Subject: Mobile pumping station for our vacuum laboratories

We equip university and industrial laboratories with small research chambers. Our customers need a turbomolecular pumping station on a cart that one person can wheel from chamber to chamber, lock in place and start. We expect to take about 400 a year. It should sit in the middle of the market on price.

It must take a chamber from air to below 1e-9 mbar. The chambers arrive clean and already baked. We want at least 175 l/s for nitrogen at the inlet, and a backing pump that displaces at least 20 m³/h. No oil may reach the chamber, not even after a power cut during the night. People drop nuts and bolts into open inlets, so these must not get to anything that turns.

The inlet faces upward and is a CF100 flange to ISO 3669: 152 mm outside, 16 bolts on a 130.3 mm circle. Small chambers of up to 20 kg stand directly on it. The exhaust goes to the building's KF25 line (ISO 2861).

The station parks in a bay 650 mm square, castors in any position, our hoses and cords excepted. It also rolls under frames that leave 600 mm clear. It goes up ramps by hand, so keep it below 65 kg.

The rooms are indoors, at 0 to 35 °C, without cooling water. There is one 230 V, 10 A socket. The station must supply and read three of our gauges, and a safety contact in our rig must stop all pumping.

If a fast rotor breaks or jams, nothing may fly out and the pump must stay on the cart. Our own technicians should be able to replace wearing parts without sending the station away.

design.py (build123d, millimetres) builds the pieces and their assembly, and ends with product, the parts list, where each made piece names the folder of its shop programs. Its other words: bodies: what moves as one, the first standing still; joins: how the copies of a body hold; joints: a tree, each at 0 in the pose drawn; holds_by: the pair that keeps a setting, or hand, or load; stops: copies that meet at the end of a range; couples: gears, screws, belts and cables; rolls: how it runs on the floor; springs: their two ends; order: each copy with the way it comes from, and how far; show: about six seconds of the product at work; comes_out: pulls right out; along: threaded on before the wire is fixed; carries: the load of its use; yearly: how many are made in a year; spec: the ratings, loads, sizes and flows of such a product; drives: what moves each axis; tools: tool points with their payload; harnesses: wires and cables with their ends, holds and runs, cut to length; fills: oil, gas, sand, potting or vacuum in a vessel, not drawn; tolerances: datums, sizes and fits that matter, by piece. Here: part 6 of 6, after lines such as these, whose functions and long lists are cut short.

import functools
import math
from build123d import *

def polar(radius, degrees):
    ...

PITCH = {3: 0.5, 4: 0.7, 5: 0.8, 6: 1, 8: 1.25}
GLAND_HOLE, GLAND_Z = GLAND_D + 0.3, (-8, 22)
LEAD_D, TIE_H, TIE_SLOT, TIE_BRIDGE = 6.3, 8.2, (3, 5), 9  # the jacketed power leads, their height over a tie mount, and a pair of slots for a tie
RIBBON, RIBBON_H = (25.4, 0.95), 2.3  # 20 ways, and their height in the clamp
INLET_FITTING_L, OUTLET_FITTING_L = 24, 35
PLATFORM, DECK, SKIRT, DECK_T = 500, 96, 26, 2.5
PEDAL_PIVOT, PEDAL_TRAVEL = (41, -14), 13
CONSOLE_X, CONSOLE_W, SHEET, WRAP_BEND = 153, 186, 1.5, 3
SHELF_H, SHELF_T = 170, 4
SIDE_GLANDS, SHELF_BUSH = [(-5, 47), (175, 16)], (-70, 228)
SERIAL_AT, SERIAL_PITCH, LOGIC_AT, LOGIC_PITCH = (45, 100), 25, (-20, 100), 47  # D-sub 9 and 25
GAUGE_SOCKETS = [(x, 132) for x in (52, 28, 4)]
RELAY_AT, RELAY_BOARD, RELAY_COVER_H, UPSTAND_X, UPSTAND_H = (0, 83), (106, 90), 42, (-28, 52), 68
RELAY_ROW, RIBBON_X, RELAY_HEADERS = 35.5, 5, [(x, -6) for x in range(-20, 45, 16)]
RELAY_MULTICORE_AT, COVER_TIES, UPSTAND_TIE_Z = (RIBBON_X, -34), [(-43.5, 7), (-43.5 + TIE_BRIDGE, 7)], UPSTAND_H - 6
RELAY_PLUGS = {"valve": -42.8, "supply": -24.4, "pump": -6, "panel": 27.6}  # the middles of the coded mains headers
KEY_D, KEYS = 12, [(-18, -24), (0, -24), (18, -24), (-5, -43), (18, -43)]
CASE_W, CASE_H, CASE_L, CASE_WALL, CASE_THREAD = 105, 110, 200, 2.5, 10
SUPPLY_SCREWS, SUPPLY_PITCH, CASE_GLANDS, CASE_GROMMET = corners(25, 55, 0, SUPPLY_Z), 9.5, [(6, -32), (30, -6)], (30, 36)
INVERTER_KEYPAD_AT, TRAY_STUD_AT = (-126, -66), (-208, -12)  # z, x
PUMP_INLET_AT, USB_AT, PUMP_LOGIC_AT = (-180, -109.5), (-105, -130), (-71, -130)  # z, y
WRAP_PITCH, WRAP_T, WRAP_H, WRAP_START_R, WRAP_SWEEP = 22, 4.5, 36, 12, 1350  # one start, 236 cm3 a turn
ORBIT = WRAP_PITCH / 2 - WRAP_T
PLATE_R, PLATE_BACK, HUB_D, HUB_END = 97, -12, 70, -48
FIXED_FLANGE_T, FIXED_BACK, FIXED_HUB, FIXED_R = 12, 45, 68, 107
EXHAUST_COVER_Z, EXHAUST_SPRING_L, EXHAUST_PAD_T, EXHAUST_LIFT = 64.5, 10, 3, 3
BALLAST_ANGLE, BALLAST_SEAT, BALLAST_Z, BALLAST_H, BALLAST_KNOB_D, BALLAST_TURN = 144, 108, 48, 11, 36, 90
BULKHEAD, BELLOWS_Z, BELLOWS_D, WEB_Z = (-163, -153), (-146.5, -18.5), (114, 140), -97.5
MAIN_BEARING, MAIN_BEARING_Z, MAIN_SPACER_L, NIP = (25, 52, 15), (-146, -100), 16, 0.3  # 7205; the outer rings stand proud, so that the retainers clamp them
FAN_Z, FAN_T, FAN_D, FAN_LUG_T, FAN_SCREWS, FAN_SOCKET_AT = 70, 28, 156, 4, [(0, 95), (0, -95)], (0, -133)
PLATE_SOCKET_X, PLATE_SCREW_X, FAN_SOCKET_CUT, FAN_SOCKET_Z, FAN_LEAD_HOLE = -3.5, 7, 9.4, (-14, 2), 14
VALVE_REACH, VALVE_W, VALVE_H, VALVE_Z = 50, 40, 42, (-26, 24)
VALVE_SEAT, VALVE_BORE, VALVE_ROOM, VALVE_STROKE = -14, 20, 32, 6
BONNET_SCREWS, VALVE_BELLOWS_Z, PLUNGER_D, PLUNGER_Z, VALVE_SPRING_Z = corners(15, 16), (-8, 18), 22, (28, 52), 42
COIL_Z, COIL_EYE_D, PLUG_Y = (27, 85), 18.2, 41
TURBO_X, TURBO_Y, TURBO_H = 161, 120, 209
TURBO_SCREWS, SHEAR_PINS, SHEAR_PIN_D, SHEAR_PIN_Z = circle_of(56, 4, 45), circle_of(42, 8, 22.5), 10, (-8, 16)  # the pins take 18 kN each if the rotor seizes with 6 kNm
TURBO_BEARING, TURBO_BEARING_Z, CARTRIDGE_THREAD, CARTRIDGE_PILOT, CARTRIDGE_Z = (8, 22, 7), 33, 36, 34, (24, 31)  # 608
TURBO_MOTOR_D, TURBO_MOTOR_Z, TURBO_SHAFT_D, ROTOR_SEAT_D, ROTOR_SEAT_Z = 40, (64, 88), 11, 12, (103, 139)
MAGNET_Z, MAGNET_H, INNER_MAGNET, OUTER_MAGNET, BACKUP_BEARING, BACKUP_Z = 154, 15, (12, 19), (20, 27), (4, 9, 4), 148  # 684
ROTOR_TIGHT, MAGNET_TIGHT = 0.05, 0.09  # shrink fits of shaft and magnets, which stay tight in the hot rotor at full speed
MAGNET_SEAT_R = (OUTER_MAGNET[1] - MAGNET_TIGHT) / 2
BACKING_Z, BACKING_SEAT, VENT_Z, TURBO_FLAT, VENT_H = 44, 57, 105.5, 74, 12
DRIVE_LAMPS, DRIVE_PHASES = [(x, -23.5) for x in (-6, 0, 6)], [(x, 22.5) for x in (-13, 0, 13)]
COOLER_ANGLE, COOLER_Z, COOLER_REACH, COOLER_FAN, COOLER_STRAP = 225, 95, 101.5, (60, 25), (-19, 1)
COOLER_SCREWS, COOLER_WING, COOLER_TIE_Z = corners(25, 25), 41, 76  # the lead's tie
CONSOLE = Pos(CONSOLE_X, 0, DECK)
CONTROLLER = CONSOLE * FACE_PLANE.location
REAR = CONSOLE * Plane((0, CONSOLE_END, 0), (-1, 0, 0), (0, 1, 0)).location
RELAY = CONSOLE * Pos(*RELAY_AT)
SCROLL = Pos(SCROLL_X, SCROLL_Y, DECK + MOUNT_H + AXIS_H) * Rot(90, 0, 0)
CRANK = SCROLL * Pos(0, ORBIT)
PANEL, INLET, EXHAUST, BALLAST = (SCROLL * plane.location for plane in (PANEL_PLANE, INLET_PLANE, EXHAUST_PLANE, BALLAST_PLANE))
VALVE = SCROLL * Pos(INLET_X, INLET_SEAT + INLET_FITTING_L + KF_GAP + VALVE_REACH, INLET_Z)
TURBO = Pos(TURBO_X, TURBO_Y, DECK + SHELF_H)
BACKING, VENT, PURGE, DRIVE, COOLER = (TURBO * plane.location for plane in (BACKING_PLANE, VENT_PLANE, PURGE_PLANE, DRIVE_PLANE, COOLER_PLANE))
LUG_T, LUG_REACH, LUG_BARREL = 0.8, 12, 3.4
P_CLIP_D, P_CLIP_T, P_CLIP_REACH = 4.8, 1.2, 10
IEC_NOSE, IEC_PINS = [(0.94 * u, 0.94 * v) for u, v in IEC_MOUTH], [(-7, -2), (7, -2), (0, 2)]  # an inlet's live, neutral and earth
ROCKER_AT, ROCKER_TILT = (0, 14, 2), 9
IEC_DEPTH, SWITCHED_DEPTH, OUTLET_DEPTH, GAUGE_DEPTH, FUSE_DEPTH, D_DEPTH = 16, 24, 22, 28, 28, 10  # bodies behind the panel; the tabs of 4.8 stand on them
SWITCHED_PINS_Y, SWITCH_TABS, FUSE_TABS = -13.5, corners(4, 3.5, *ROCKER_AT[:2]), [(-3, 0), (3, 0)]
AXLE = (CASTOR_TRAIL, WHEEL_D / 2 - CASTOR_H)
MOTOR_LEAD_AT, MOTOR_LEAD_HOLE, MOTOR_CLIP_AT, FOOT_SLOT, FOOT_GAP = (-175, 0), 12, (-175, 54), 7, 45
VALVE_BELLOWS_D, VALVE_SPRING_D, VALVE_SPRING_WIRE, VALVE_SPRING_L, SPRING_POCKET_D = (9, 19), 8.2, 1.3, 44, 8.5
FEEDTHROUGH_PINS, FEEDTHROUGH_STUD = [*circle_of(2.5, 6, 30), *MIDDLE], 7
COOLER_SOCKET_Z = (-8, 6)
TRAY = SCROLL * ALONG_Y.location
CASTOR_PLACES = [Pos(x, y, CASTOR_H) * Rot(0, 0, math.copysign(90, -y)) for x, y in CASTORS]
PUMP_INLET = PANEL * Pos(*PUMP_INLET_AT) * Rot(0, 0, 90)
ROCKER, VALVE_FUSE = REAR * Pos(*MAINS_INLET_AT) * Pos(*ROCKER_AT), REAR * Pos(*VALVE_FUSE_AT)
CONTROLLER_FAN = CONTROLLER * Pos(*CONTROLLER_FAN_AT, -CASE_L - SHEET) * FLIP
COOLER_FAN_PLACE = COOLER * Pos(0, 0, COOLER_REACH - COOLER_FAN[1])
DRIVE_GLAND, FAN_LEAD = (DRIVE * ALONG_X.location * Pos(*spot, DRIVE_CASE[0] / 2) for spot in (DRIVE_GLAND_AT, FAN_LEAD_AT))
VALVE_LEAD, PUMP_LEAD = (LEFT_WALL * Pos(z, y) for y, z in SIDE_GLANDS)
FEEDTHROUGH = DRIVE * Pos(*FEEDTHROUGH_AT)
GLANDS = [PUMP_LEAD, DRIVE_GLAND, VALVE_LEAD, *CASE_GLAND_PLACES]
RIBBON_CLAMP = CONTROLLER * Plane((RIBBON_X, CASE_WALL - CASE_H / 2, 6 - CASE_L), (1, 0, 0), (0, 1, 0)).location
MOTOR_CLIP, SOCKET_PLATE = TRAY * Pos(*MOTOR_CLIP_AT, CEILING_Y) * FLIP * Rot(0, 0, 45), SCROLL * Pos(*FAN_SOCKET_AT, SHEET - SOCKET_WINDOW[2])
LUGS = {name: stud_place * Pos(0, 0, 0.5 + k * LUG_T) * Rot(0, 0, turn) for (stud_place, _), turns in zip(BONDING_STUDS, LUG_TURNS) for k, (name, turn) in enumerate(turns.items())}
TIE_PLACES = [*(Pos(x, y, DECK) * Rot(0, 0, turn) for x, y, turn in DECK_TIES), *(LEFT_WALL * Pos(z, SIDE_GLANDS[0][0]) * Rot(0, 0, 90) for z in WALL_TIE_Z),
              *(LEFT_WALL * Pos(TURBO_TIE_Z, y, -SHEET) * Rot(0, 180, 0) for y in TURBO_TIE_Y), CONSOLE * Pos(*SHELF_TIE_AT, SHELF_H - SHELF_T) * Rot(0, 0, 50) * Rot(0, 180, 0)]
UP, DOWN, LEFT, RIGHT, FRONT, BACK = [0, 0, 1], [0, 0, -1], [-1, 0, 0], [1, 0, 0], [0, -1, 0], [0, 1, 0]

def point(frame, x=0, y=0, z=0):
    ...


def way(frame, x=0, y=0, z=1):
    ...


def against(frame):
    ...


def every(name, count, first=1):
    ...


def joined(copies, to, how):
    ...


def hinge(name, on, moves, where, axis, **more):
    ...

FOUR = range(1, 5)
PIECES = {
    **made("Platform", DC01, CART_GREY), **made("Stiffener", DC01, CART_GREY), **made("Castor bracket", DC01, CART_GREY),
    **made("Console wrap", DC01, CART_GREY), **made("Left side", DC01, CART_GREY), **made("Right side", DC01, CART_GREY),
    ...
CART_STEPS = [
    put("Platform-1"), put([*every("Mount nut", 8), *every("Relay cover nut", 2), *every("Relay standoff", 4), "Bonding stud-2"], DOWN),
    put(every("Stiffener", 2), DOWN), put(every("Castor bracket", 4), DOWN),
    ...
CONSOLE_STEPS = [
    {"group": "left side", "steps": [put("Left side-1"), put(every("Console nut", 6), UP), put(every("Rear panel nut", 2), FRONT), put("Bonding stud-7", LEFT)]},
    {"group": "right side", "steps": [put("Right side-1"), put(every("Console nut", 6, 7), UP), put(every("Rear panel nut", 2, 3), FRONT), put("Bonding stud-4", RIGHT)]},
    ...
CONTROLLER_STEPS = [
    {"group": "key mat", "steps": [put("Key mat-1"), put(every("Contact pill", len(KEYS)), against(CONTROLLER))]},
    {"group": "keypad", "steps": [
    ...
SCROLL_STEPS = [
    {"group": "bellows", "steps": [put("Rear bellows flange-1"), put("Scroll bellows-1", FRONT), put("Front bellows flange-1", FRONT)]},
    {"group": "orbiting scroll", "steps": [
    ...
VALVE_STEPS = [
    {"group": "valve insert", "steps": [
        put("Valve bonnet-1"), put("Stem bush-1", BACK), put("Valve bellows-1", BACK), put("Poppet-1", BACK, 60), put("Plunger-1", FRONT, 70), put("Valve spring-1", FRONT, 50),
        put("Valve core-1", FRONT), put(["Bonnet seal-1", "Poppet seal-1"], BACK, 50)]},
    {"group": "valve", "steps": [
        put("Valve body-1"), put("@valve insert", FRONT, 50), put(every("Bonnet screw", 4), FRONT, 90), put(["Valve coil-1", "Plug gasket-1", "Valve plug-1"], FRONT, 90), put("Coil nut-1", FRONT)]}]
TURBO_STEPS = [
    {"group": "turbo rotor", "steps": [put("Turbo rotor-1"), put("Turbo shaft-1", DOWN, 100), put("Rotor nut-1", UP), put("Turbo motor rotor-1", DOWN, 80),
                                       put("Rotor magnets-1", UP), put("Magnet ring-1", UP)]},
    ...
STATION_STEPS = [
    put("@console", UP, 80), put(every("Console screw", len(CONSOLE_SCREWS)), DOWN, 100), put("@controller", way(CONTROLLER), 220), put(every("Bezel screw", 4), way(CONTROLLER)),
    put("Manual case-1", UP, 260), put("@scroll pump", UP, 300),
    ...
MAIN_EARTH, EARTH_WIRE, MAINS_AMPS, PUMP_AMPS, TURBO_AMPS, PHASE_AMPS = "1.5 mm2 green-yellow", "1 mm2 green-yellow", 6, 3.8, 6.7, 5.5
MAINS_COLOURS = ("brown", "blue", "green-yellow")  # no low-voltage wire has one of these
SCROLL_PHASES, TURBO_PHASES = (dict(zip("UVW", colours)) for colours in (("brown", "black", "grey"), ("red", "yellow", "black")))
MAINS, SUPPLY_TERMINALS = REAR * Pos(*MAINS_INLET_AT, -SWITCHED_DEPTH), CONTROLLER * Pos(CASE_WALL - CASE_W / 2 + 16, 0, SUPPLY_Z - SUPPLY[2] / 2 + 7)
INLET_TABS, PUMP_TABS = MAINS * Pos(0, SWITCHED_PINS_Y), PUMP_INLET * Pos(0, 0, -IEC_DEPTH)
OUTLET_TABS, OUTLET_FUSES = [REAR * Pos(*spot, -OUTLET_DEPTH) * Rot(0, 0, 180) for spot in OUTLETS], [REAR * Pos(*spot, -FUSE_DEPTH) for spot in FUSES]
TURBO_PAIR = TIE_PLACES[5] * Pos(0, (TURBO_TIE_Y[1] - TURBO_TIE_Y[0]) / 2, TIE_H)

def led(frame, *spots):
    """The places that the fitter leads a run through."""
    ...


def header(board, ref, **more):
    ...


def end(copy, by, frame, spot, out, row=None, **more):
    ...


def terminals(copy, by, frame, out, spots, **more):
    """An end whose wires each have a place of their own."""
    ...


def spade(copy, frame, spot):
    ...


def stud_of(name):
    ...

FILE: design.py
def lug(name, **more):
    return end(f"Bonding stud-{stud_of(name)}", "ring M4", LUGS[name], (LUG_REACH, 0, LUG_BARREL / 2 + 0.1), RIGHT, drawn=f"Earth lug-{list(LUGS).index(name) + 1}", **more)


def lead_lug(name):
    return lug(name, fitted_in_place=True, after=f"Bonding nut-{stud_of(name)}")


def passing(frame, spot, along, **more):
    return {"at": point(frame, *spot), "along": way(frame, *along), **more}


def gland(k, **more):
    return passing(GLANDS[k - 1], (0, 0, sum(GLAND_Z) / 2), UP, by=f"Cable gland-{k}", **more)


def tie_mount(k, **more):
    return passing(TIE_PLACES[k - 1], (0, 0, TIE_H), BACK, by=f"Tie mount-{k}", **more)


def cover_tie(k, **more):
    return passing(RELAY, (*COVER_TIES[k], RELAY_COVER_H + SHEET + LEAD_D / 2), BACK, tie="Relay cover-1", **more)


def cover_strip(k):
    """The jacket ends well past the cover's edge."""
    return passing(RELAY, (COVER_TIES[k][0], RELAY_BOARD[1] / 2 + 25, RELAY_COVER_H + SHEET + LEAD_D / 2), BACK, by="strip")


def mains_plug(ref, **more):
    return header("Relay", ref, keyed="coding keys", **more)


def mains_cable(size, start, finish, live, amps):
    return {"kind": f"3x{size} mains cable H05VV-F", "d": LEAD_D, "from": start, "to": finish,
            "cores": [[net, pin, pin, colour, load] for net, pin, colour, load in zip((live, "N", "PE"), "123", MAINS_COLOURS, (amps, amps, 0))]}


def mains_cores(size, live, amps, strip="strip", pins=("plug.1", "plug.3", "earth.1")):
    return [[net, f"{strip}.{k}", pin, f"{size} mm2 {colour}", load] for net, k, pin, colour, load in zip((live, "N", "PE"), "123", pins, MAINS_COLOURS, (amps, amps, 0))]


def link(name, after, net, wire, amps, start, finish, *run):
    """A single wire with a crimped terminal on each end."""
    return {"name": name, "after": after, "ends": {"a": start, "b": finish}, "runs": [["a", *run, "b"]], "wires": [[net, "a.1", "b.1", wire, amps]]}


def signal_lead(name, k, socket, d, cores, *run):
    """A screened lead from a header of the relay board to the back of a socket; its screen ends on the plug's shell there, and its loop lets the panel come off."""
    return {"name": name, "after": "Relay cover screw-1", "ends": {"board": header("Relay", f"J{6 + k}", keyed="numbered sleeve"), "socket": socket},
            "holds": {"tie": passing(RELAY, (RELAY_HEADERS[k][0], -2 * SHEET - d / 2, UPSTAND_TIE_Z), UP, tie="Relay cover-1")},
            "runs": [["board", 45.5, "tie", *run, "socket"]],
            "cables": [{"kind": f"{len(cores)}x0.14 screened cable", "d": d, "from": "board", "to": "socket", "cores": cores}]}


# The rear panel is wired on the bench; the loom's plug, the earth strap and the five signal leads join it to the cart. The earth studs are masked for coating
PANEL_WIRING = [
    link("Inlet earth", "Mains inlet-1", "PE", MAIN_EARTH, 0, lug("inlet"), spade("Mains inlet-1", INLET_TABS, IEC_PINS[2]), 95, *led(REAR, (27, 10, -16), (42, 14, -51))),
    *[link(f"Switch link {net}", "Mains inlet-1", f"{net}_INLET", f"1.5 mm2 {colour}", MAINS_AMPS, spade("Mains inlet-1", INLET_TABS, pin), spade("Mains inlet-1", MAINS, tab), 45, point(MAINS, pin[0], -2.5, -27))
      for net, colour, pin, tab in zip("LN", MAINS_COLOURS, IEC_PINS, SWITCH_TABS)],
    *[link(f"Outlet {k} live", "Mains outlet-1", f"L_FUSED{k}", "1 mm2 brown", 1, spade(f"Fuse holder-{k}", fuse, FUSE_TABS[1]), spade(f"Mains outlet-{k}", outlet, IEC_PINS[1]), 45, point(fuse, 16, 1, -24))
      for k, (fuse, outlet) in enumerate(zip(OUTLET_FUSES, OUTLET_TABS), 1)],
    link("Outlet 1 earth", "Mains outlet-1", "PE", EARTH_WIRE, 0, lug("outlet 1"), spade("Mains outlet-1", OUTLET_TABS[0], IEC_PINS[2]), 75, *led(REAR, (3, 10, -18), (8, 15, -46))),
    link("Outlet 2 earth", "Mains outlet-1", "PE", EARTH_WIRE, 0, lug("outlet 2"), spade("Mains outlet-2", OUTLET_TABS[1], IEC_PINS[2]), 105, *led(REAR, (-40, 80, -16), (-15, 78, -40), (5, 70, -50))),
    {"name": "Panel loom", "after": "Mains outlet-1",
     "ends": {"plug": mains_plug("J4"), "switch": terminals("Mains inlet-1", "spade 4.8", MAINS, DOWN, dict(zip("LN", SWITCH_TABS[2:])), row=BACK),
              "valve fuse": terminals("Valve fuse holder-1", "spade 4.8", VALVE_FUSE * Pos(0, 0, -FUSE_DEPTH), DOWN, dict(zip("12", FUSE_TABS)), row=BACK),
              **{f"fuse {k}": spade(f"Fuse holder-{k}", fuse, FUSE_TABS[0]) for k, fuse in enumerate(OUTLET_FUSES, 1)},
              **{f"outlet {k}": spade(f"Mains outlet-{k}", outlet, IEC_PINS[0]) for k, outlet in enumerate(OUTLET_TABS, 1)}},
     "holds": {"a": passing(REAR, (-68, 40, -88), (0, 0.7, 0.7)), "b": passing(REAR, (-44, 46, -68), RIGHT), "c": passing(REAR, (0, 46, -68), RIGHT)},
     "runs": [{"via": ["plug", 70, point(REAR, -45, 16, -86), "a", 35, "b", 45, "c", 80, point(REAR, 36, 64, -66), "switch"], "cover": "ties"},
              ["a", 85, point(REAR, -66, 85, -66), "valve fuse"], *(["b", 40, f"fuse {k}"] for k in (1, 2)), *(["c", 45, f"outlet {k}"] for k in (1, 2))],
     "wires": [["N", "plug.1", "outlet 2.1", "1 mm2 blue", 1], ["L_OUTLET2", "plug.2", "fuse 2.1", "1 mm2 brown", 1],
               ["N", "plug.3", "outlet 1.1", "1 mm2 blue", 1], ["L_OUTLET1", "plug.4", "fuse 1.1", "1 mm2 brown", 1],
               ["N", "plug.5", "switch.N", "1.5 mm2 blue", MAINS_AMPS], ["L", "plug.6", "switch.L", "1.5 mm2 brown", MAINS_AMPS],
               ["L_VALVE_RELAY", "plug.7", "valve fuse.1", "1 mm2 brown", 0.1], ["L_VALVE", "plug.8", "valve fuse.2", "1 mm2 black", 0.1]]},
    link("Panel earth strap", "Bonding nut-2", "PE", MAIN_EARTH, 0, lug("deck to panel"), lug("panel"), 130, *led(CONSOLE, (10, 203, 3), (-1, 213, 3), (12, 224, 3), (44, 227, 7))),
    link("Console earth strap", "Bonding nut-2", "PE", MAIN_EARTH, 0, lug("deck to side"), lug("side"), 75, *led(CONSOLE, (61, 186, 12), (77, 190, 32)))]

# Three mains leads are threaded through their glands, take their screw plugs and earth lugs, and are connected through the rear opening
MAINS_LEADS = [
    {"name": "Pump lead", "after": "Pump plug-1",
     "ends": {"pump": end("Pump mains inlet-1", "C13", PUMP_INLET, (-33, 0, 21), LEFT, drawn="Pump plug-1"), "strip": passing(PUMP_LEAD, (0, 0, -55), DOWN, by="strip"),
              "plug": mains_plug("J3", fitted_in_place=True), "earth": lead_lug("pump lead")},
     "holds": {"t1": tie_mount(1), "t2": tie_mount(2), "t3": tie_mount(3), "gland": gland(1)},
     "runs": [["pump", 100, [-224, 112, DECK + 4], "t1", 113, [-216, 211, DECK + 7], "t2", 109, "t3", 127, "gland", 62, "strip", 55, "plug"],
              ["strip", 105, *led(CONSOLE, (-10, 191, 5), (20, 177, 5)), "earth"]],
     "cables": [mains_cable(1, "pump", "strip", "L_PUMP", PUMP_AMPS)], "wires": mains_cores(1, "L_PUMP", PUMP_AMPS)},
    {"name": "Valve lead", "after": "Pump plug-1",
     "ends": {"valve": end("Valve plug-1", "lead", VALVE, (0, PLUG_Y, 21), DOWN), "strip": cover_strip(0), "plug": mains_plug("J1", fitted_in_place=True), "earth": lead_lug("valve lead")},
     "holds": {"t1": tie_mount(4), "t2": tie_mount(5), "gland": gland(3), "tie": cover_tie(0)},
     "runs": [["valve", 290, *led(Pos(0, 0, DECK), (-138, -18, 400), (-40, -8, 363), (26, -7, 312)), "t1", 125, "t2", 148, point(VALVE_LEAD, 28, 0, 46), "gland", 128, "tie", 63, "strip",
               64, point(RELAY, RELAY_PLUGS["valve"], 83, 32), "plug"], ["strip", 95, *led(CONSOLE, (-54, 175, 48), (-76, 171, 44)), "earth"]],
     "cables": [mains_cable(0.75, "valve", "strip", "L_VALVE", 0.1)], "wires": mains_cores(0.75, "L_VALVE", 0.1)},
    {"name": "Supply lead", "after": "Ribbon clamp-1",
     "ends": {"supply": terminals("Power supply-1", "fork M4", SUPPLY_TERMINALS, DOWN, {pin: (0, k * SUPPLY_PITCH, 0) for k, pin in enumerate("LN", -3)}, row=RIGHT),
              "frame": end("Power supply-1", "ring M4", SUPPLY_TERMINALS, (0, -SUPPLY_PITCH, 0), DOWN, RIGHT), "earth": lead_lug("supply lead"),
              "inner": passing(GLANDS[3], (0, 0, GLAND_Z[0] - 5), UP, by="strip"), "strip": cover_strip(1), "plug": mains_plug("J2", fitted_in_place=True, after="Bezel screw-1")},
     "holds": {"gland": gland(4, after="Back screw-1"), "tie": cover_tie(1, after="Bezel screw-1")},
     "runs": [["supply", 72, *led(CONTROLLER, (-24, -25, -192), (-12, -29, -182), (-3, -32, -174)), "inner", 20, "gland", 146, "tie", 63, "strip", 64, point(RELAY, RELAY_PLUGS["supply"] - 4, 83, 32), "plug"],
              ["frame", 92, *led(CONTROLLER, (-24, -8, -192), (-10, -8, -182), (4, -14, -168), (7, -26, -168)), "inner"], ["strip", 105, *led(CONSOLE, (-44, 174, 56), (-69, 176, 67)), "earth"]],
     "cables": [mains_cable(0.75, "inner", "strip", "L_SUPPLY", 1.1)],
     "wires": mains_cores(0.75, "L_SUPPLY", 1.1, "inner", ("supply.L", "supply.N", "frame.1")) + mains_cores(0.75, "L_SUPPLY", 1.1)}]

# Gauges: supply, its return, signal, identity, signal return. Serial: a DCE, which sends on 2. Logic: the link plug joins 24 and 25
SIGNAL_LEADS = [
    signal_lead("Serial lead", 0, end("Serial socket-1", "D-sub 9", REAR, (*SERIAL_AT, -SHEET - D_DEPTH), DOWN, RIGHT), 4,
                [["TX", "1", "2", "green", 0.01], ["RX", "2", "3", "white", 0.01], ["GND", "3", "5", "black", 0.01]], 185, *led(RELAY, (-22, 14, 112), (-34, 62, 88))),
    *[signal_lead(f"Gauge lead {k}", k, end(f"Gauge socket-{k}", "RJ45", REAR, (u, v, -GAUGE_DEPTH), DOWN, RIGHT, keyed="numbered sleeve"), 4.7,
                  [["+24V_GAUGES", "1", "1", "red", 0.1], ["GND", "2", "2", "black", 0.1], [f"GAUGE{k}", "3", "3", "green", 0.001], [f"ID{k}", "4", "4", "yellow", 0.001], ["GND", "5", "5", "grey", 0.001]],
                  200, *led(RELAY, (RELAY_HEADERS[k][0] - 5, 2, 118), (20 - u, 45, 148))) for k, (u, v) in enumerate(GAUGE_SOCKETS, 1)],
    signal_lead("Logic lead", 4, end("Logic socket-1", "D-sub 25", REAR, (*LOGIC_AT, -SHEET - D_DEPTH), DOWN, RIGHT), 4.4,
                [["INTERLOCK", "1", "24", "white", 0.01], ["REMOTE", "2", "23", "green", 0.01], ["READY", "3", "17", "yellow", 0.05], ["GND", "4", "25", "black", 0.05]],
                185, *led(RELAY, (44, 14, 112), (32, 62, 88)))]

RELAY_RIBBON = "+24V +24V PUMP VALVE OUTLET1 OUTLET2 GND GND TX RX GAUGE1 ID1 GAUGE2 ID2 GAUGE3 ID3 INTERLOCK REMOTE READY GND"
KEYPAD_RIBBON = "+5V GND CS RST A0 SCK MOSI LIGHT KEY1 KEY2 KEY3 KEY4 KEY5 GND"
TURBO_CORES = [("+24V_TURBO", "AWG16", "red", TURBO_AMPS), ("GND", "AWG16", "black", TURBO_AMPS), ("START", "AWG24", "white", 0.01), ("SPEED", "AWG24", "grey", 0.01)]


def ribbon(nets, amps, start, finish):
    nets = nets.split()
    return {"kind": f"ribbon {len(nets)}-way", "from": start, "to": finish,
            "cores": [[net, str(k), str(k), "grey", round(amps / nets.count(net), 2) if net in (nets[0], "GND") else 0.02] for k, net in enumerate(nets, 1)]}


def turbo_cable(start, finish):
    return {"kind": "4x1.3 power and signal cable", "d": LEAD_D, "from": start, "to": finish,
            "cores": [[net, str(k), str(k), f"{colour} {size}", amps] for k, (net, size, colour, amps) in enumerate(TURBO_CORES, 1)]}


def turbo_plug(out, mate):
    return {"by": "Mini-Fit 2x2", "at": point(TURBO_PAIR), "out": out, "row": UP, "mates": mate, "after": "Bezel screw-1", "amps": 11}  # high-current contacts


# Inside the controller
CONTROLLER_WIRING = [
    {"name": "24 V pair", "after": "Ribbon clamp-1",
     "ends": {"supply": terminals("Power supply-1", "fork M4", SUPPLY_TERMINALS, DOWN, {"plus": (0, 2 * SUPPLY_PITCH, 0), "minus": (0, SUPPLY_PITCH, 0)}, row=RIGHT), "board": header("Logic", "J1")},
     "runs": [{"via": ["supply", 115, *led(CONTROLLER, (-22, 16, -192), (-4, 20, -176), (10, 23, -166), (26, 24, -180)), "board"], "cover": "sleeve"}],
     "wires": [["+24V_IN", "supply.plus", "board.1", "1.5 mm2 red", 7.5], ["GND", "supply.minus", "board.2", "1.5 mm2 black", 7.5]]},
    {"name": "Turbo tail", "after": "Supply screw-1",
     "ends": {"board": header("Logic", "J2"), "pair": {**turbo_plug(FRONT, "Turbo lead.pair"), "fitted_in_place": True}},
     "holds": {"gland": gland(5, after="Back screw-1"), "shelf": tie_mount(8, after="Bezel screw-1"), "tie": tie_mount(6, after="Bezel screw-1")},
     "runs": [["board", 58, "gland", 148, *led(CONSOLE, (32, 14, 88), (26, 20, 135)), "shelf", 115, "tie", 39, "pair"]], "cables": [turbo_cable("board", "pair")]},
    {"name": "Relay ribbon", "after": "Logic board-1",
     "ends": {"logic": header("Logic", "J3", exit=way(CONTROLLER, 0, -1, 0)), "relay": header("Relay", "J5", exit=FRONT, after="Bezel screw-1")},
     "holds": {"clamp": passing(RIBBON_CLAMP, (0, 0, RIBBON_H), BACK, by="Ribbon clamp-1", row=RIGHT)},
     "runs": [{"via": ["logic", 56, *led(RIBBON_CLAMP, (25, -20.7, RIBBON_H), (0, -20.7, RIBBON_H)), "clamp",
                       135, point(RIBBON_CLAMP, 0, 95, RIBBON_H), *led(RELAY, (RIBBON_X, -56, 26), (RIBBON_X, -46, 20)), "relay"], "dressed": True}],
     "cables": [ribbon(RELAY_RIBBON, 0.75, "logic", "relay")]},
    {"name": "Keypad ribbon", "after": "Logic board-1",
     "ends": {"logic": header("Logic", "J4", exit=against(CONTROLLER)), "keypad": header("Keypad", "J1", exit=RIGHT)},
     "runs": [["logic", 100, *led(CONTROLLER, (20, 5, -66), (8, 5, -45), (24, 5, -27)), "keypad"]], "cables": [ribbon(KEYPAD_RIBBON, 0.1, "logic", "keypad")]},
    {"name": "Controller fan lead", "after": "Controller grommet-1",
     "ends": {"fan": end("Controller fan frame-1", "lead", CONTROLLER_FAN, (COOLER_FAN[0] / 2, -8, 2), RIGHT, BACK), "board": header("Logic", "J6")},
     "runs": [{"via": ["fan", 100, *led(CONTROLLER, (25, 29, -211), (*CASE_GROMMET, -CASE_L), (26, 38, -186), (12, 30, -188), (20, 17, -190)), "board"], "cover": "twisted"}],
     "wires": [["+24V", "fan.1", "board.1", "AWG26 red", 0.1], ["GND", "fan.2", "board.2", "AWG26 black", 0.1]]}]

MOTOR_PINS = dict(zip(("W", "V", "U", "T1", "T2"), FEEDTHROUGH_PINS))


def feedthrough_end(z, out):
    return terminals("Feedthrough-1", "solder", FEEDTHROUGH, out, {pin: (*spot, z) for pin, spot in MOTOR_PINS.items()})


# The turbo pump's drive, motor and cooler; in the vacuum there is only stiff PTFE wire, whose slack for soldering is bent round the wall, clear of the shaft
TURBO_WIRING = [
    {"name": "Turbo lead", "after": "Cable gland-2",
     "ends": {"power": header("Drive", "J1", fitted_in_place=True), "signal": header("Drive", "J2", fitted_in_place=True),
              "strip": passing(DRIVE_GLAND, (0, 0, GLAND_Z[0] - 5), UP, by="strip"), "pair": turbo_plug(BACK, "Turbo tail.pair")},
     "holds": {"gland": gland(2), "tie": tie_mount(7, after="Turbo screw-1")},
     "runs": [["strip", 20, "gland", 145, point(CONSOLE, -68, 200, SHELF_H + 22), point(CONSOLE, *SHELF_BUSH, SHELF_H - SHELF_T), "tie", 39, "pair"],
              ["strip", 80, *led(DRIVE, (-6, -8, 6), (-13, -15, 6), (-2, -20, 6)), "power"], ["strip", 45, *led(DRIVE, (6, -2, 9), (12, 3, 13)), "signal"]],
     "cables": [turbo_cable("strip", "pair")],
     "wires": [[net + there, f"strip.{k}", pin, f"{size} {colour}", amps]
               for k, ((net, size, colour, amps), there, pin) in enumerate(zip(TURBO_CORES, (">+24V", "", "", ""), ("power.1", "power.2", "signal.1", "signal.2")), 1)]},
    {"name": "Turbo motor leads", "after": "Turbo motor stator-1",
     "ends": {"motor": end("Turbo motor winding-1", "lead", TURBO, (*polar(14, 200), TURBO_MOTOR_Z[0] - 7), DOWN, (*polar(1, 200), 0), pitch=1), "pins": feedthrough_end(-14, DOWN)},
     "runs": [{"via": ["motor", 85, *led(TURBO, *((*polar(15, angle), 49) for angle in (240, 285, 330)), (*polar(13.5, 20), 50), (4, 12, 50.5), (0, 22, 50.5)), "pins"], "dressed": True}],
     "wires": [*([phase, f"motor.{k}", f"pins.{phase}", f"AWG18 PTFE {colour}", PHASE_AMPS] for k, (phase, colour) in enumerate(TURBO_PHASES.items(), 1)),
               ["NTC", "motor.4", "pins.T1", "AWG28 PTFE white", 0.001], ["GND", "motor.5", "pins.T2", "AWG28 PTFE white", 0.001]]},
    {"name": "Drive loom", "after": "Drive case-1",
     "ends": {**{phase: header("Drive", f"W{k}") for k, phase in enumerate("UVW", 1)}, "thermistor": header("Drive", "J4"), "pins": feedthrough_end(9, UP)},
     "holds": {"fork": passing(DRIVE, (-10, 2, 16), (-0.7, 0, 0.7))},
     "runs": [["pins", 40, *led(DRIVE, (0, 13, 17), (0, 4, 8)), "fork", 16, "thermistor"], *(["fork", length, point(DRIVE, x - 3, 14, 23), phase] for phase, length, (x, _) in zip("UVW", (30, 30, 40), DRIVE_PHASES))],
     "wires": [*([phase, f"{phase}.1", f"pins.{phase}", f"AWG18 PTFE {colour}", PHASE_AMPS] for phase, colour in TURBO_PHASES.items()),
               ["NTC", "thermistor.1", "pins.T1", "AWG28 PTFE white", 0.001], ["GND", "thermistor.2", "pins.T2", "AWG28 PTFE white", 0.001]]},
    {"name": "Cooler socket tail", "after": "Cooler socket-1",
     "ends": {"socket": end("Cooler socket-1", "lead", FAN_LEAD, (0, 0, COOLER_SOCKET_Z[0]), DOWN, RIGHT), "board": header("Drive", "J3")},
     "runs": [{"via": ["socket", 42, point(DRIVE, 6, 8, 12), "board"], "cover": "twisted"}],
     "wires": [["+24V_FAN", "socket.1", "board.1", "AWG24 red", 0.1], ["FAN", "socket.3", "board.2", "AWG24 black", 0.1]]},
    {"name": "Cooler lead", "after": "Drive screw-1",
     "ends": {"fan": end("Cooler fan frame-1", "lead", COOLER_FAN_PLACE, (-COOLER_FAN[0] / 2, COOLER_STRAP[0] - 2, COOLER_FAN[1] - 3), (-0.7, 0, -0.7)), "plug": end("Cooler socket-1", "M8 3", FAN_LEAD, (0, 0, COOLER_SOCKET_Z[1]), UP, RIGHT)},
     "holds": {"tie": passing(COOLER, (-COOLER_WING, COOLER_STRAP[0] - 2, COOLER_TIE_Z), DOWN, tie="Cooler bracket-1")},
     "runs": [["fan", 26, "tie", 130, *led(TURBO, (-68, 0, 72), (-76, 30, 70), (-86, 54, 54)), "plug"]],
     "cables": [{"kind": "2x0.25 cable", "d": 3.5, "from": "fan", "to": "plug", "cores": [["+24V_FAN", "1", "1", "red", 0.1], ["FAN", "2", "3", "black", 0.1]]}]}]

FAN_CORES = [("+24V", "red", 0.3), ("FAN", "black", 0.3), ("FAN_PULSE", "yellow", 0.01)]


def fan_wires(start, finish):
    return [[net, f"{start}.{k}", f"{finish}.{k}", f"AWG24 {colour}", amps] for k, (net, colour, amps) in enumerate(FAN_CORES, 1)]


# Inside the scroll pump; the thermistor is on the inverter's live side, and is insulated like the phases
SCROLL_WIRING = [
    link("Pump inlet earth", "Pump mains inlet-1", "PE", EARTH_WIRE, 0, lug("pump inlet"), spade("Pump mains inlet-1", PUMP_TABS, IEC_PINS[2]), 70, *led(TRAY, (-207, -36, -128), (-194, -42, -110))),
    {"name": "Inverter mains", "after": "Pump mains inlet-1",
     "ends": {"inlet": terminals("Pump mains inlet-1", "spade 4.8", PUMP_TABS, DOWN, dict(zip("LN", IEC_PINS)), row=BACK), "board": header("Inverter", "J1"), "earth": lug("inverter")},
     "runs": [["inlet", 80, *led(TRAY, (-168, -46, -112), (-162, -58, -124), (-174, -56, -131)), "board"],
              ["board", 105, *led(TRAY, (-180, -48, -124), (-200, -30, -120), (-208, 6, -128)), "earth"]],
     "wires": [["L", "inlet.L", "board.1", "1 mm2 brown", PUMP_AMPS], ["N", "inlet.N", "board.2", "1 mm2 blue", PUMP_AMPS], ["PE", "earth.1", "board.3", EARTH_WIRE, 0]]},
    {"name": "Scroll motor leads", "after": "Clip screw-1",
     "ends": {"motor": end("Scroll motor winding-1", "lead", TRAY, (*MOTOR_LEAD_AT, -52.5), DOWN, RIGHT, pitch=1),
              "phases": header("Inverter", "J2", fitted_in_place=True), "thermistor": header("Inverter", "J4")},
     "holds": {"clip": passing(MOTOR_CLIP, (P_CLIP_REACH, 0, P_CLIP_D / 2 + P_CLIP_T), BACK, by="Motor lead clip-1"), "fork": passing(TRAY, (-118, 52, -92), (0.9, -0.3, -0.3))},
     "runs": [{"via": ["motor", 90, *led(TRAY, (*MOTOR_LEAD_AT, -76), (-176, 16, -92)), "clip", 60, "fork"], "cover": "sleeve"},
              ["fork", 85, *led(TRAY, (-90, 42, -104), (-80, 60, -94)), "phases"], {"via": ["fork", 70, point(TRAY, -100, 28, -110), "thermistor"], "cover": "twisted"}],
     "wires": [*([phase, f"motor.{k}", f"phases.{k}", f"AWG18 PTFE 600 V {colour}", 1.7] for k, (phase, colour) in enumerate(SCROLL_PHASES.items(), 1)),
               ["MOTOR_HEAT", "motor.4", "thermistor.1", "AWG26 PTFE 600 V white", 0.001], ["COM", "motor.5", "thermistor.2", "AWG26 PTFE 600 V white", 0.001]]},
    {"name": "Fan socket tail", "after": "Socket plate screw-1",
     "ends": {"socket": end("Fan socket-1", "lead", SOCKET_PLATE, (PLATE_SOCKET_X, 0, FAN_SOCKET_Z[0]), DOWN, RIGHT), "board": header("Inverter", "J9")},
     "runs": [{"via": ["socket", 120, *led(TRAY, (-38, -20, -130), (-42, -54, -120), (-60, -58, -110)), "board"], "cover": "sleeve"}], "wires": fan_wires("socket", "board")},

    {"name": "Scroll fan lead", "after": "Fan nut-1",
     "ends": {"fan": end("Scroll fan frame-1", "lead", SCROLL, (9, 0.5 - FAN_D / 2, FAN_Z + 2), FRONT, RIGHT),
              "plug": end("Fan socket-1", "Micro-Fit 2x2", SOCKET_PLATE, (PLATE_SOCKET_X, 0, FAN_SOCKET_Z[1]), UP, RIGHT)},
     "holds": {"tie": passing(SCROLL, (9, -85, FAN_Z + 2), FRONT, tie="Scroll fan frame-1")},
     "runs": [{"via": ["fan", 7.5, "tie", 145, *led(SCROLL, (22, -104, 62), (46, -104, 42), (30, -110, 22), (4, -122, 21)), "plug"], "cover": "sleeve"}], "wires": fan_wires("fan", "plug")},
    {"name": "Pump keypad tail", "after": "Pump keypad-1",
     "ends": {"keypad": end("Pump keypad-1", "lead", PANEL, (INVERTER_KEYPAD_AT[0], USB_AT[1], 0), DOWN, RIGHT), "board": header("Inverter", "J7")},
     "runs": [["keypad", 18, "board"]], "cables": [{"kind": "FFC 15-way 1.0 pitch", "from": "keypad", "to": "board", "amps": 0.03}]}]

HARNESSES = [*PANEL_WIRING, *MAINS_LEADS, *SIGNAL_LEADS, *CONTROLLER_WIRING, *TURBO_WIRING, *SCROLL_WIRING]

product = {
    "name": "Turbomolecular pumping station",
    "yearly": 400,
    "pieces": PIECES,
    "bodies": {
        "frame": [],  # with it the gas ballast's ball, which the air lifts off its seat, and the scroll pump, which sways on its mounts
        "crank": ["Crankshaft-1", *every("Main bearing inner", 2), "Inner spacer-1", "Lock nut-1", "Weight key-1", "Counterweight-1", "Tail key-1", "Tail weight-1", *every("Weight set screw", 2),
                  "Scroll motor rotor-1", "Rotor key-1", "Tail bearing inner-1", *every("Crank bearing inner", 2), "Crank shim-1", "Crank cap-1", "Crank screw-1"],
        "orbiter": ["Orbiting scroll-1", *every("Crank bearing outer", 2), "Crank retainer-1", *every("Crank retainer screw", 3), "Front bellows flange-1", "Bellows seal-1",
                    *every("Front bellows screw", 6), "Scroll plug-1", "Plug seal-1", "Tip seal-1"],
        "rotor": ["Turbo rotor-1", "Turbo shaft-1", "Turbo motor rotor-1", "Rotor nut-1", "Rotor magnets-1", "Magnet ring-1", "Turbo bearing inner-1", "Oil cone-1"],
        "poppet": ["Poppet-1", "Poppet seal-1", "Plunger-1"],
        "exhaust pad": ["Exhaust pad-1"], "ballast knob": ["Ballast knob-1"], "vent screw": ["Vent screw-1", "Vent seal-1"], "rocker": ["Mains rocker-1"],
        "scroll impeller": ["Scroll fan rotor-1"], "cooler impeller": ["Cooler fan rotor-1"], "controller impeller": ["Controller fan rotor-1"],
        **{f"{part} {k}": [f"Castor {part}-{k}"] for k in FOUR for part in ("fork", "wheel", "pedal")},
    },
    "joins": [
        *joined(every("Stiffener", 2) + every("Castor bracket", 4), "Platform-1", "weld"),  # spot and stitch welds
        *joined(["Console wrap-1", "Shelf-1", "Manual holder-1"], "Left side-1", "weld"), *joined(["Console wrap-1", "Shelf-1"], "Right side-1", "weld"),  # TIG, dressed
        ["Scroll bellows-1", "Rear bellows flange-1", "weld"], ["Valve bellows-1", "Valve bonnet-1", "weld"],  # laser, round the lips; their other ends are welded to front flange and poppet, and stand under springs
        *joined(every("Mount nut", 8) + every("Relay cover nut", 2) + every("Relay standoff", 4), "Platform-1", "press"),
        *joined(every("Console nut", 6) + every("Rear panel nut", 2), "Left side-1", "press"), *joined(every("Console nut", 6, 7) + every("Rear panel nut", 2, 3), "Right side-1", "press"),
        *joined(["Bonding stud-1", *every("Bonding stud", 2, 5)], "Rear panel-1", "press"), ["Bonding stud-2", "Platform-1", "press"], ["Bonding stud-3", "Drive tray-1", "press"], ["Bonding stud-4", "Right side-1", "press"],
        ["Bonding stud-7", "Left side-1", "press"], ["Tie mount-8", "Shelf-1", "glue"],
        *joined(every("Bezel nut", 4), "Console wrap-1", "press"), *joined(every("Inverter standoff", 5) + every("Module nut", 2), "Drive tray-1", "press"),
        *joined(every("Tie mount", 3), "Platform-1", "glue"), *joined(every("Tie mount", 4, 4), "Left side-1", "glue"), ["Ribbon clamp-1", "Controller case-1", "glue"], ["Manual case-1", "Manual holder-1", "rests"],
        *joined(["Mains inlet-1", *every("Mains outlet", 2), *every("Fuse holder", 2), "Valve fuse holder-1", *every("Gauge socket", 3)], "Rear panel-1", "snap"),
        ["Interlock plug-1", "Logic socket-1", "press"], ["Pump plug-1", "Pump mains inlet-1", "press"],  # plugged in by hand and held by their contacts
        ["Overlay-1", "Bezel-1", "glue"], ["Display-1", "Keypad board-1", "solder"], *joined(every("Contact pill", len(KEYS)), "Key mat-1", "glue"),  # the pills with silicone adhesive
        ["Pump keypad-1", "Drive tray-1", "glue"], ["Pump mains inlet-1", "Drive tray-1", "snap"], ["Fan socket-1", "Socket plate-1", "snap"],
        *joined(["Service socket-1", "Pump logic socket-1", "Power module-1"], "Inverter board-1", "solder"),
        *joined(["Scroll motor stator-1", *every("Scroll dowel", 2)], "Scroll housing-1", "press"),  # the stator is shrunk in with retaining compound
        *joined([*every("Main bearing inner", 2), "Tail bearing inner-1"], "Crankshaft-1", "press"), *joined(every("Main bearing outer", 2), "Bearing carrier-1", "press"),
        ["Crank screw-1", "Crankshaft-1", "glue"], ["Weight set screw-1", "Counterweight-1", "glue"], ["Weight set screw-2", "Tail weight-1", "glue"], ["Plunger-1", "Poppet-1", "glue"],  # medium threadlocker
        *joined(every("Crank retainer screw", 3) + every("Front bellows screw", 6), "Orbiting scroll-1", "glue"),  # medium threadlocker
        *joined(every("Crank bearing outer", 2), "Orbiting scroll-1", "press"), ["Ballast stop pin-1", "Ballast body-1", "press"],
        *joined(["Inlet fitting-1", "Valve body-1"], "Clamp saddle-1", "clamp"), *joined(["Valve body-1", "Hose-1"], "Clamp saddle-2", "clamp"),
        *joined(["Outlet fitting-2", "Elbow-1"], "Clamp saddle-3", "clamp"), *joined(["Elbow-1", "Hose-1"], "Clamp saddle-4", "clamp"),
        ["Stem bush-1", "Valve bonnet-1", "press"], ["Valve core-1", "Valve bonnet-1", "weld"],  # laser with 309L wire, in the V between tube and head, dressed flush
        *joined(["Turbo motor stator-1", "Drag stator-1", "Inner drag stator-1"], "Turbo body-1", "press"), ["Spider-1", "Envelope-1", "press"], ["Rotor magnets-1", "Turbo rotor-1", "press"],  # shrunk in
        *joined(["Magnet ring-1", "Turbo shaft-1"], "Turbo rotor-1", "press"), ["Backup bearing-1", "Magnet post-1", "press"], *joined(every("Shear pin", len(SHEAR_PINS)), "Turbo body-1", "press"),
        ["Turbo bearing inner-1", "Turbo shaft-1", "press"], ["Turbo motor rotor-1", "Turbo shaft-1", "glue"],
    ],
    "joints": [
        hinge("turbo rotor", "frame", "rotor", point(TURBO, z=TURBO_BEARING_Z), UP),
        hinge("scroll crank", "frame", "crank", point(SCROLL, z=MAIN_BEARING_Z[1]), BACK),
        hinge("scroll orbit", "crank", "orbiter", point(CRANK, z=HUB_END), BACK),
        hinge("scroll fan", "frame", "scroll impeller", point(SCROLL, z=FAN_Z), FRONT),
        hinge("cooler fan", "frame", "cooler impeller", point(COOLER_FAN_PLACE), way(COOLER)),
        hinge("controller fan", "frame", "controller impeller", point(CONTROLLER_FAN), way(CONTROLLER_FAN)),
        {"name": "foreline valve", "type": "slide", "on": "frame", "moves": "poppet", "at": point(VALVE), "axis": FRONT, "range": [0, VALVE_STROKE]},
        {"name": "exhaust valve", "type": "slide", "on": "frame", "moves": "exhaust pad", "at": point(SCROLL, z=FIXED_BACK), "axis": FRONT, "range": [0, EXHAUST_LIFT], "holds_by": "load"},  # the gas lifts it, its spring shuts it
        hinge("gas ballast", "frame", "ballast knob", point(BALLAST, z=BALLAST_H), way(BALLAST), range=[0, BALLAST_TURN], holds_by=["Ballast port seal-1", "Ballast knob-1"]),
        {"name": "vent", "type": "screw", "on": "frame", "moves": "vent screw", "at": point(VENT, z=VENT_H), "axis": LEFT, "pitch": PITCH[5], "range": [0, 4680], "comes_out": True},
        hinge("mains switch", "frame", "rocker", point(ROCKER), UP, range=[0, 2 * ROCKER_TILT], holds_by=["Mains inlet-1", "Mains rocker-1"]),
        *[joint for k, place in enumerate(CASTOR_PLACES, 1) for joint in (
            hinge(f"swivel {k}", "frame", f"fork {k}", point(place), UP),
            hinge(f"wheel {k}", f"fork {k}", f"wheel {k}", point(place, AXLE[0], 0, AXLE[1]), RIGHT),
            hinge(f"brake {k}", f"fork {k}", f"pedal {k}", point(place, PEDAL_PIVOT[0], 0, PEDAL_PIVOT[1]), way(place, 0, 1, 0), range=[0, PEDAL_TRAVEL], holds_by=[f"Castor fork-{k}", f"Castor pedal-{k}"]))],
    ],
    "stops": [
        {"joint": "foreline valve", "at": 0, "between": ["Poppet-1", "Valve body-1"]}, {"joint": "foreline valve", "at": VALVE_STROKE, "between": ["Plunger-1", "Valve core-1"]},
        {"joint": "exhaust valve", "at": 0, "between": ["Exhaust pad-1", "Fixed scroll-1"]}, {"joint": "exhaust valve", "at": EXHAUST_LIFT, "between": ["Exhaust pad-1", "Exhaust cover-1"]},
        *[{"joint": "gas ballast", "at": angle, "between": ["Ballast knob-1", "Ballast stop pin-1"]} for angle in (0, BALLAST_TURN)],
    ],
    "couples": [{"follows": "scroll orbit", "drive": "scroll crank", "ratio": -1, "between": ["Front bellows flange-1", "Scroll bellows-1"]}],  # no gears: the welded bellows is too stiff to twist
    "springs": [
        {"copy": "Scroll bellows-1", "from": ["frame", point(SCROLL, 0, ORBIT / 2, BELLOWS_Z[0])], "to": ["orbiter", point(SCROLL, 0, ORBIT / 2, BELLOWS_Z[1])]},
        {"copy": "Valve bellows-1", "from": ["poppet", point(VALVE, z=VALVE_BELLOWS_Z[0])], "to": ["frame", point(VALVE, z=VALVE_BELLOWS_Z[1])]},
        {"copy": "Valve spring-1", "from": ["poppet", point(VALVE, z=VALVE_SPRING_Z)], "to": ["frame", point(VALVE, z=VALVE_SPRING_Z + VALVE_SPRING_L)]},
        {"copy": "Exhaust spring-1", "from": ["exhaust pad", point(SCROLL, z=FIXED_BACK + EXHAUST_PAD_T)], "to": ["frame", point(SCROLL, z=FIXED_BACK + EXHAUST_PAD_T + EXHAUST_SPRING_L)]},
    ],
    "rolls": {"along": FRONT, "wheels": [[f"wheel {k}", f"Castor wheel-{k}"] for k in FOUR]},
    "drives": [
        {"joint": "turbo rotor", "by": ["Turbo motor stator-1", "Turbo motor rotor-1"], "rated": 0.025, "peak": 0.05, "speed": 360000, "brake": False},
        {"joint": "scroll crank", "by": ["Scroll motor stator-1", "Scroll motor rotor-1"], "rated": 2.1, "peak": 4.2, "speed": 10800, "brake": False},
        {"joint": "scroll fan", "by": ["Scroll fan frame-1", "Scroll fan rotor-1"], "rated": 0.018, "peak": 0.035, "speed": 15600, "brake": False},
        *[{"joint": f"{name.lower()} fan", "by": [f"{name} fan frame-1", f"{name} fan rotor-1"], "rated": 0.002, "peak": 0.004, "speed": 27000, "brake": False} for name in ("Cooler", "Controller")],
        {"joint": "foreline valve", "by": ["Valve coil-1", "Plunger-1"], "rated": 95, "peak": 100, "speed": 100, "brake": False},  # over the whole stroke, from 200 V
    ],
    "tolerances": {  # the rotor's shrink fits
        "Turbo rotor": {"features": [{"at": [ROTOR_SEAT_D / 2, 0, sum(ROTOR_SEAT_Z) / 2], "size": "H5"}, {"at": [MAGNET_SEAT_R, 0, MAGNET_Z + MAGNET_H / 2], "size": "JS6"}]},
        "Turbo shaft": {"features": [{"at": [(ROTOR_SEAT_D + ROTOR_TIGHT) / 2, 0, sum(ROTOR_SEAT_Z) / 2], "size": [0, 0.005]}]},
    },
    "tools": [{"on": "Envelope-1", "at": point(TURBO, z=TURBO_H), "payload_kg": 20}],
    "carries": [{"on": ["Envelope-1"], "newtons": 200}],
    "fills": [{"in": "Turbo body-1", "of": "vacuum pump oil", "litres": 0.004}],  # soaked into the felts in its foot
    "harnesses": HARNESSES,
    "order": [*TURBO_STEPS, *SCROLL_STEPS, *VALVE_STEPS, *CONTROLLER_STEPS, *CONSOLE_STEPS, *CART_STEPS, *STATION_STEPS],
    "show": [
        {"move": {"roll": 150}, "seconds": 1.2},
        {"move": {**{f"brake {k}": PEDAL_TRAVEL for k in FOUR}, "mains switch": 2 * ROCKER_TILT}, "seconds": 0.4},
        {"move": {"foreline valve": VALVE_STROKE, "gas ballast": BALLAST_TURN, "exhaust valve": EXHAUST_LIFT, "scroll crank": 360, "scroll fan": 520}, "seconds": 0.9},
        {"move": {"scroll crank": 1800, "scroll fan": 2600, "turbo rotor": 3600, "cooler fan": 2880, "controller fan": 2880}, "seconds": 2.6, "steady": True},
        {"move": {"foreline valve": 0, "exhaust valve": 0, "gas ballast": 0, "vent": 720}, "seconds": 0.9},
    ],
    "spec": {
        "size": [PLATFORM, PLATFORM, None],
        "grams": 52500,
        "mates": [["Envelope-1", "CF100 flange", point(TURBO, z=TURBO_H), UP],
                  ["Outlet fitting-1", "KF25 flange", point(EXHAUST, z=OUTLET_FITTING_L), LEFT], ["Outlet fitting-2", "KF25 flange", point(BACKING, z=OUTLET_FITTING_L), LEFT],
                  ["Inlet fitting-1", "KF25 flange", point(INLET, z=INLET_FITTING_L), UP],
                  ["Valve body-1", "KF25 flange", point(VALVE, y=-VALVE_REACH), DOWN], ["Valve body-1", "KF25 flange", point(VALVE, z=-VALVE_REACH), BACK]],
        "vacuum": ["Envelope-1", "Turbo body-1", "Valve body-1", "Scroll housing-1", "Fixed scroll-1"], "mbar": 5e-10,
        "range_c": [0, 35], "rpm": 60000, "volts": 230, "watts": 945, "ip": 20,
        "flows": [
            {"of": "vacuum", "bar": 1, "in": point(BACKING, z=-15), "out": point(INLET, z=-25), "open": {"foreline valve": VALVE_STROKE}, "shut": {"foreline valve": 0}},
            {"of": "air", "bar": 0.2, "in": point(SCROLL, z=WRAP_H + 3), "out": point(EXHAUST, z=OUTLET_FITTING_L - 5), "open": {"exhaust valve": EXHAUST_LIFT}, "shut": {"exhaust valve": 0}}],
    },
}
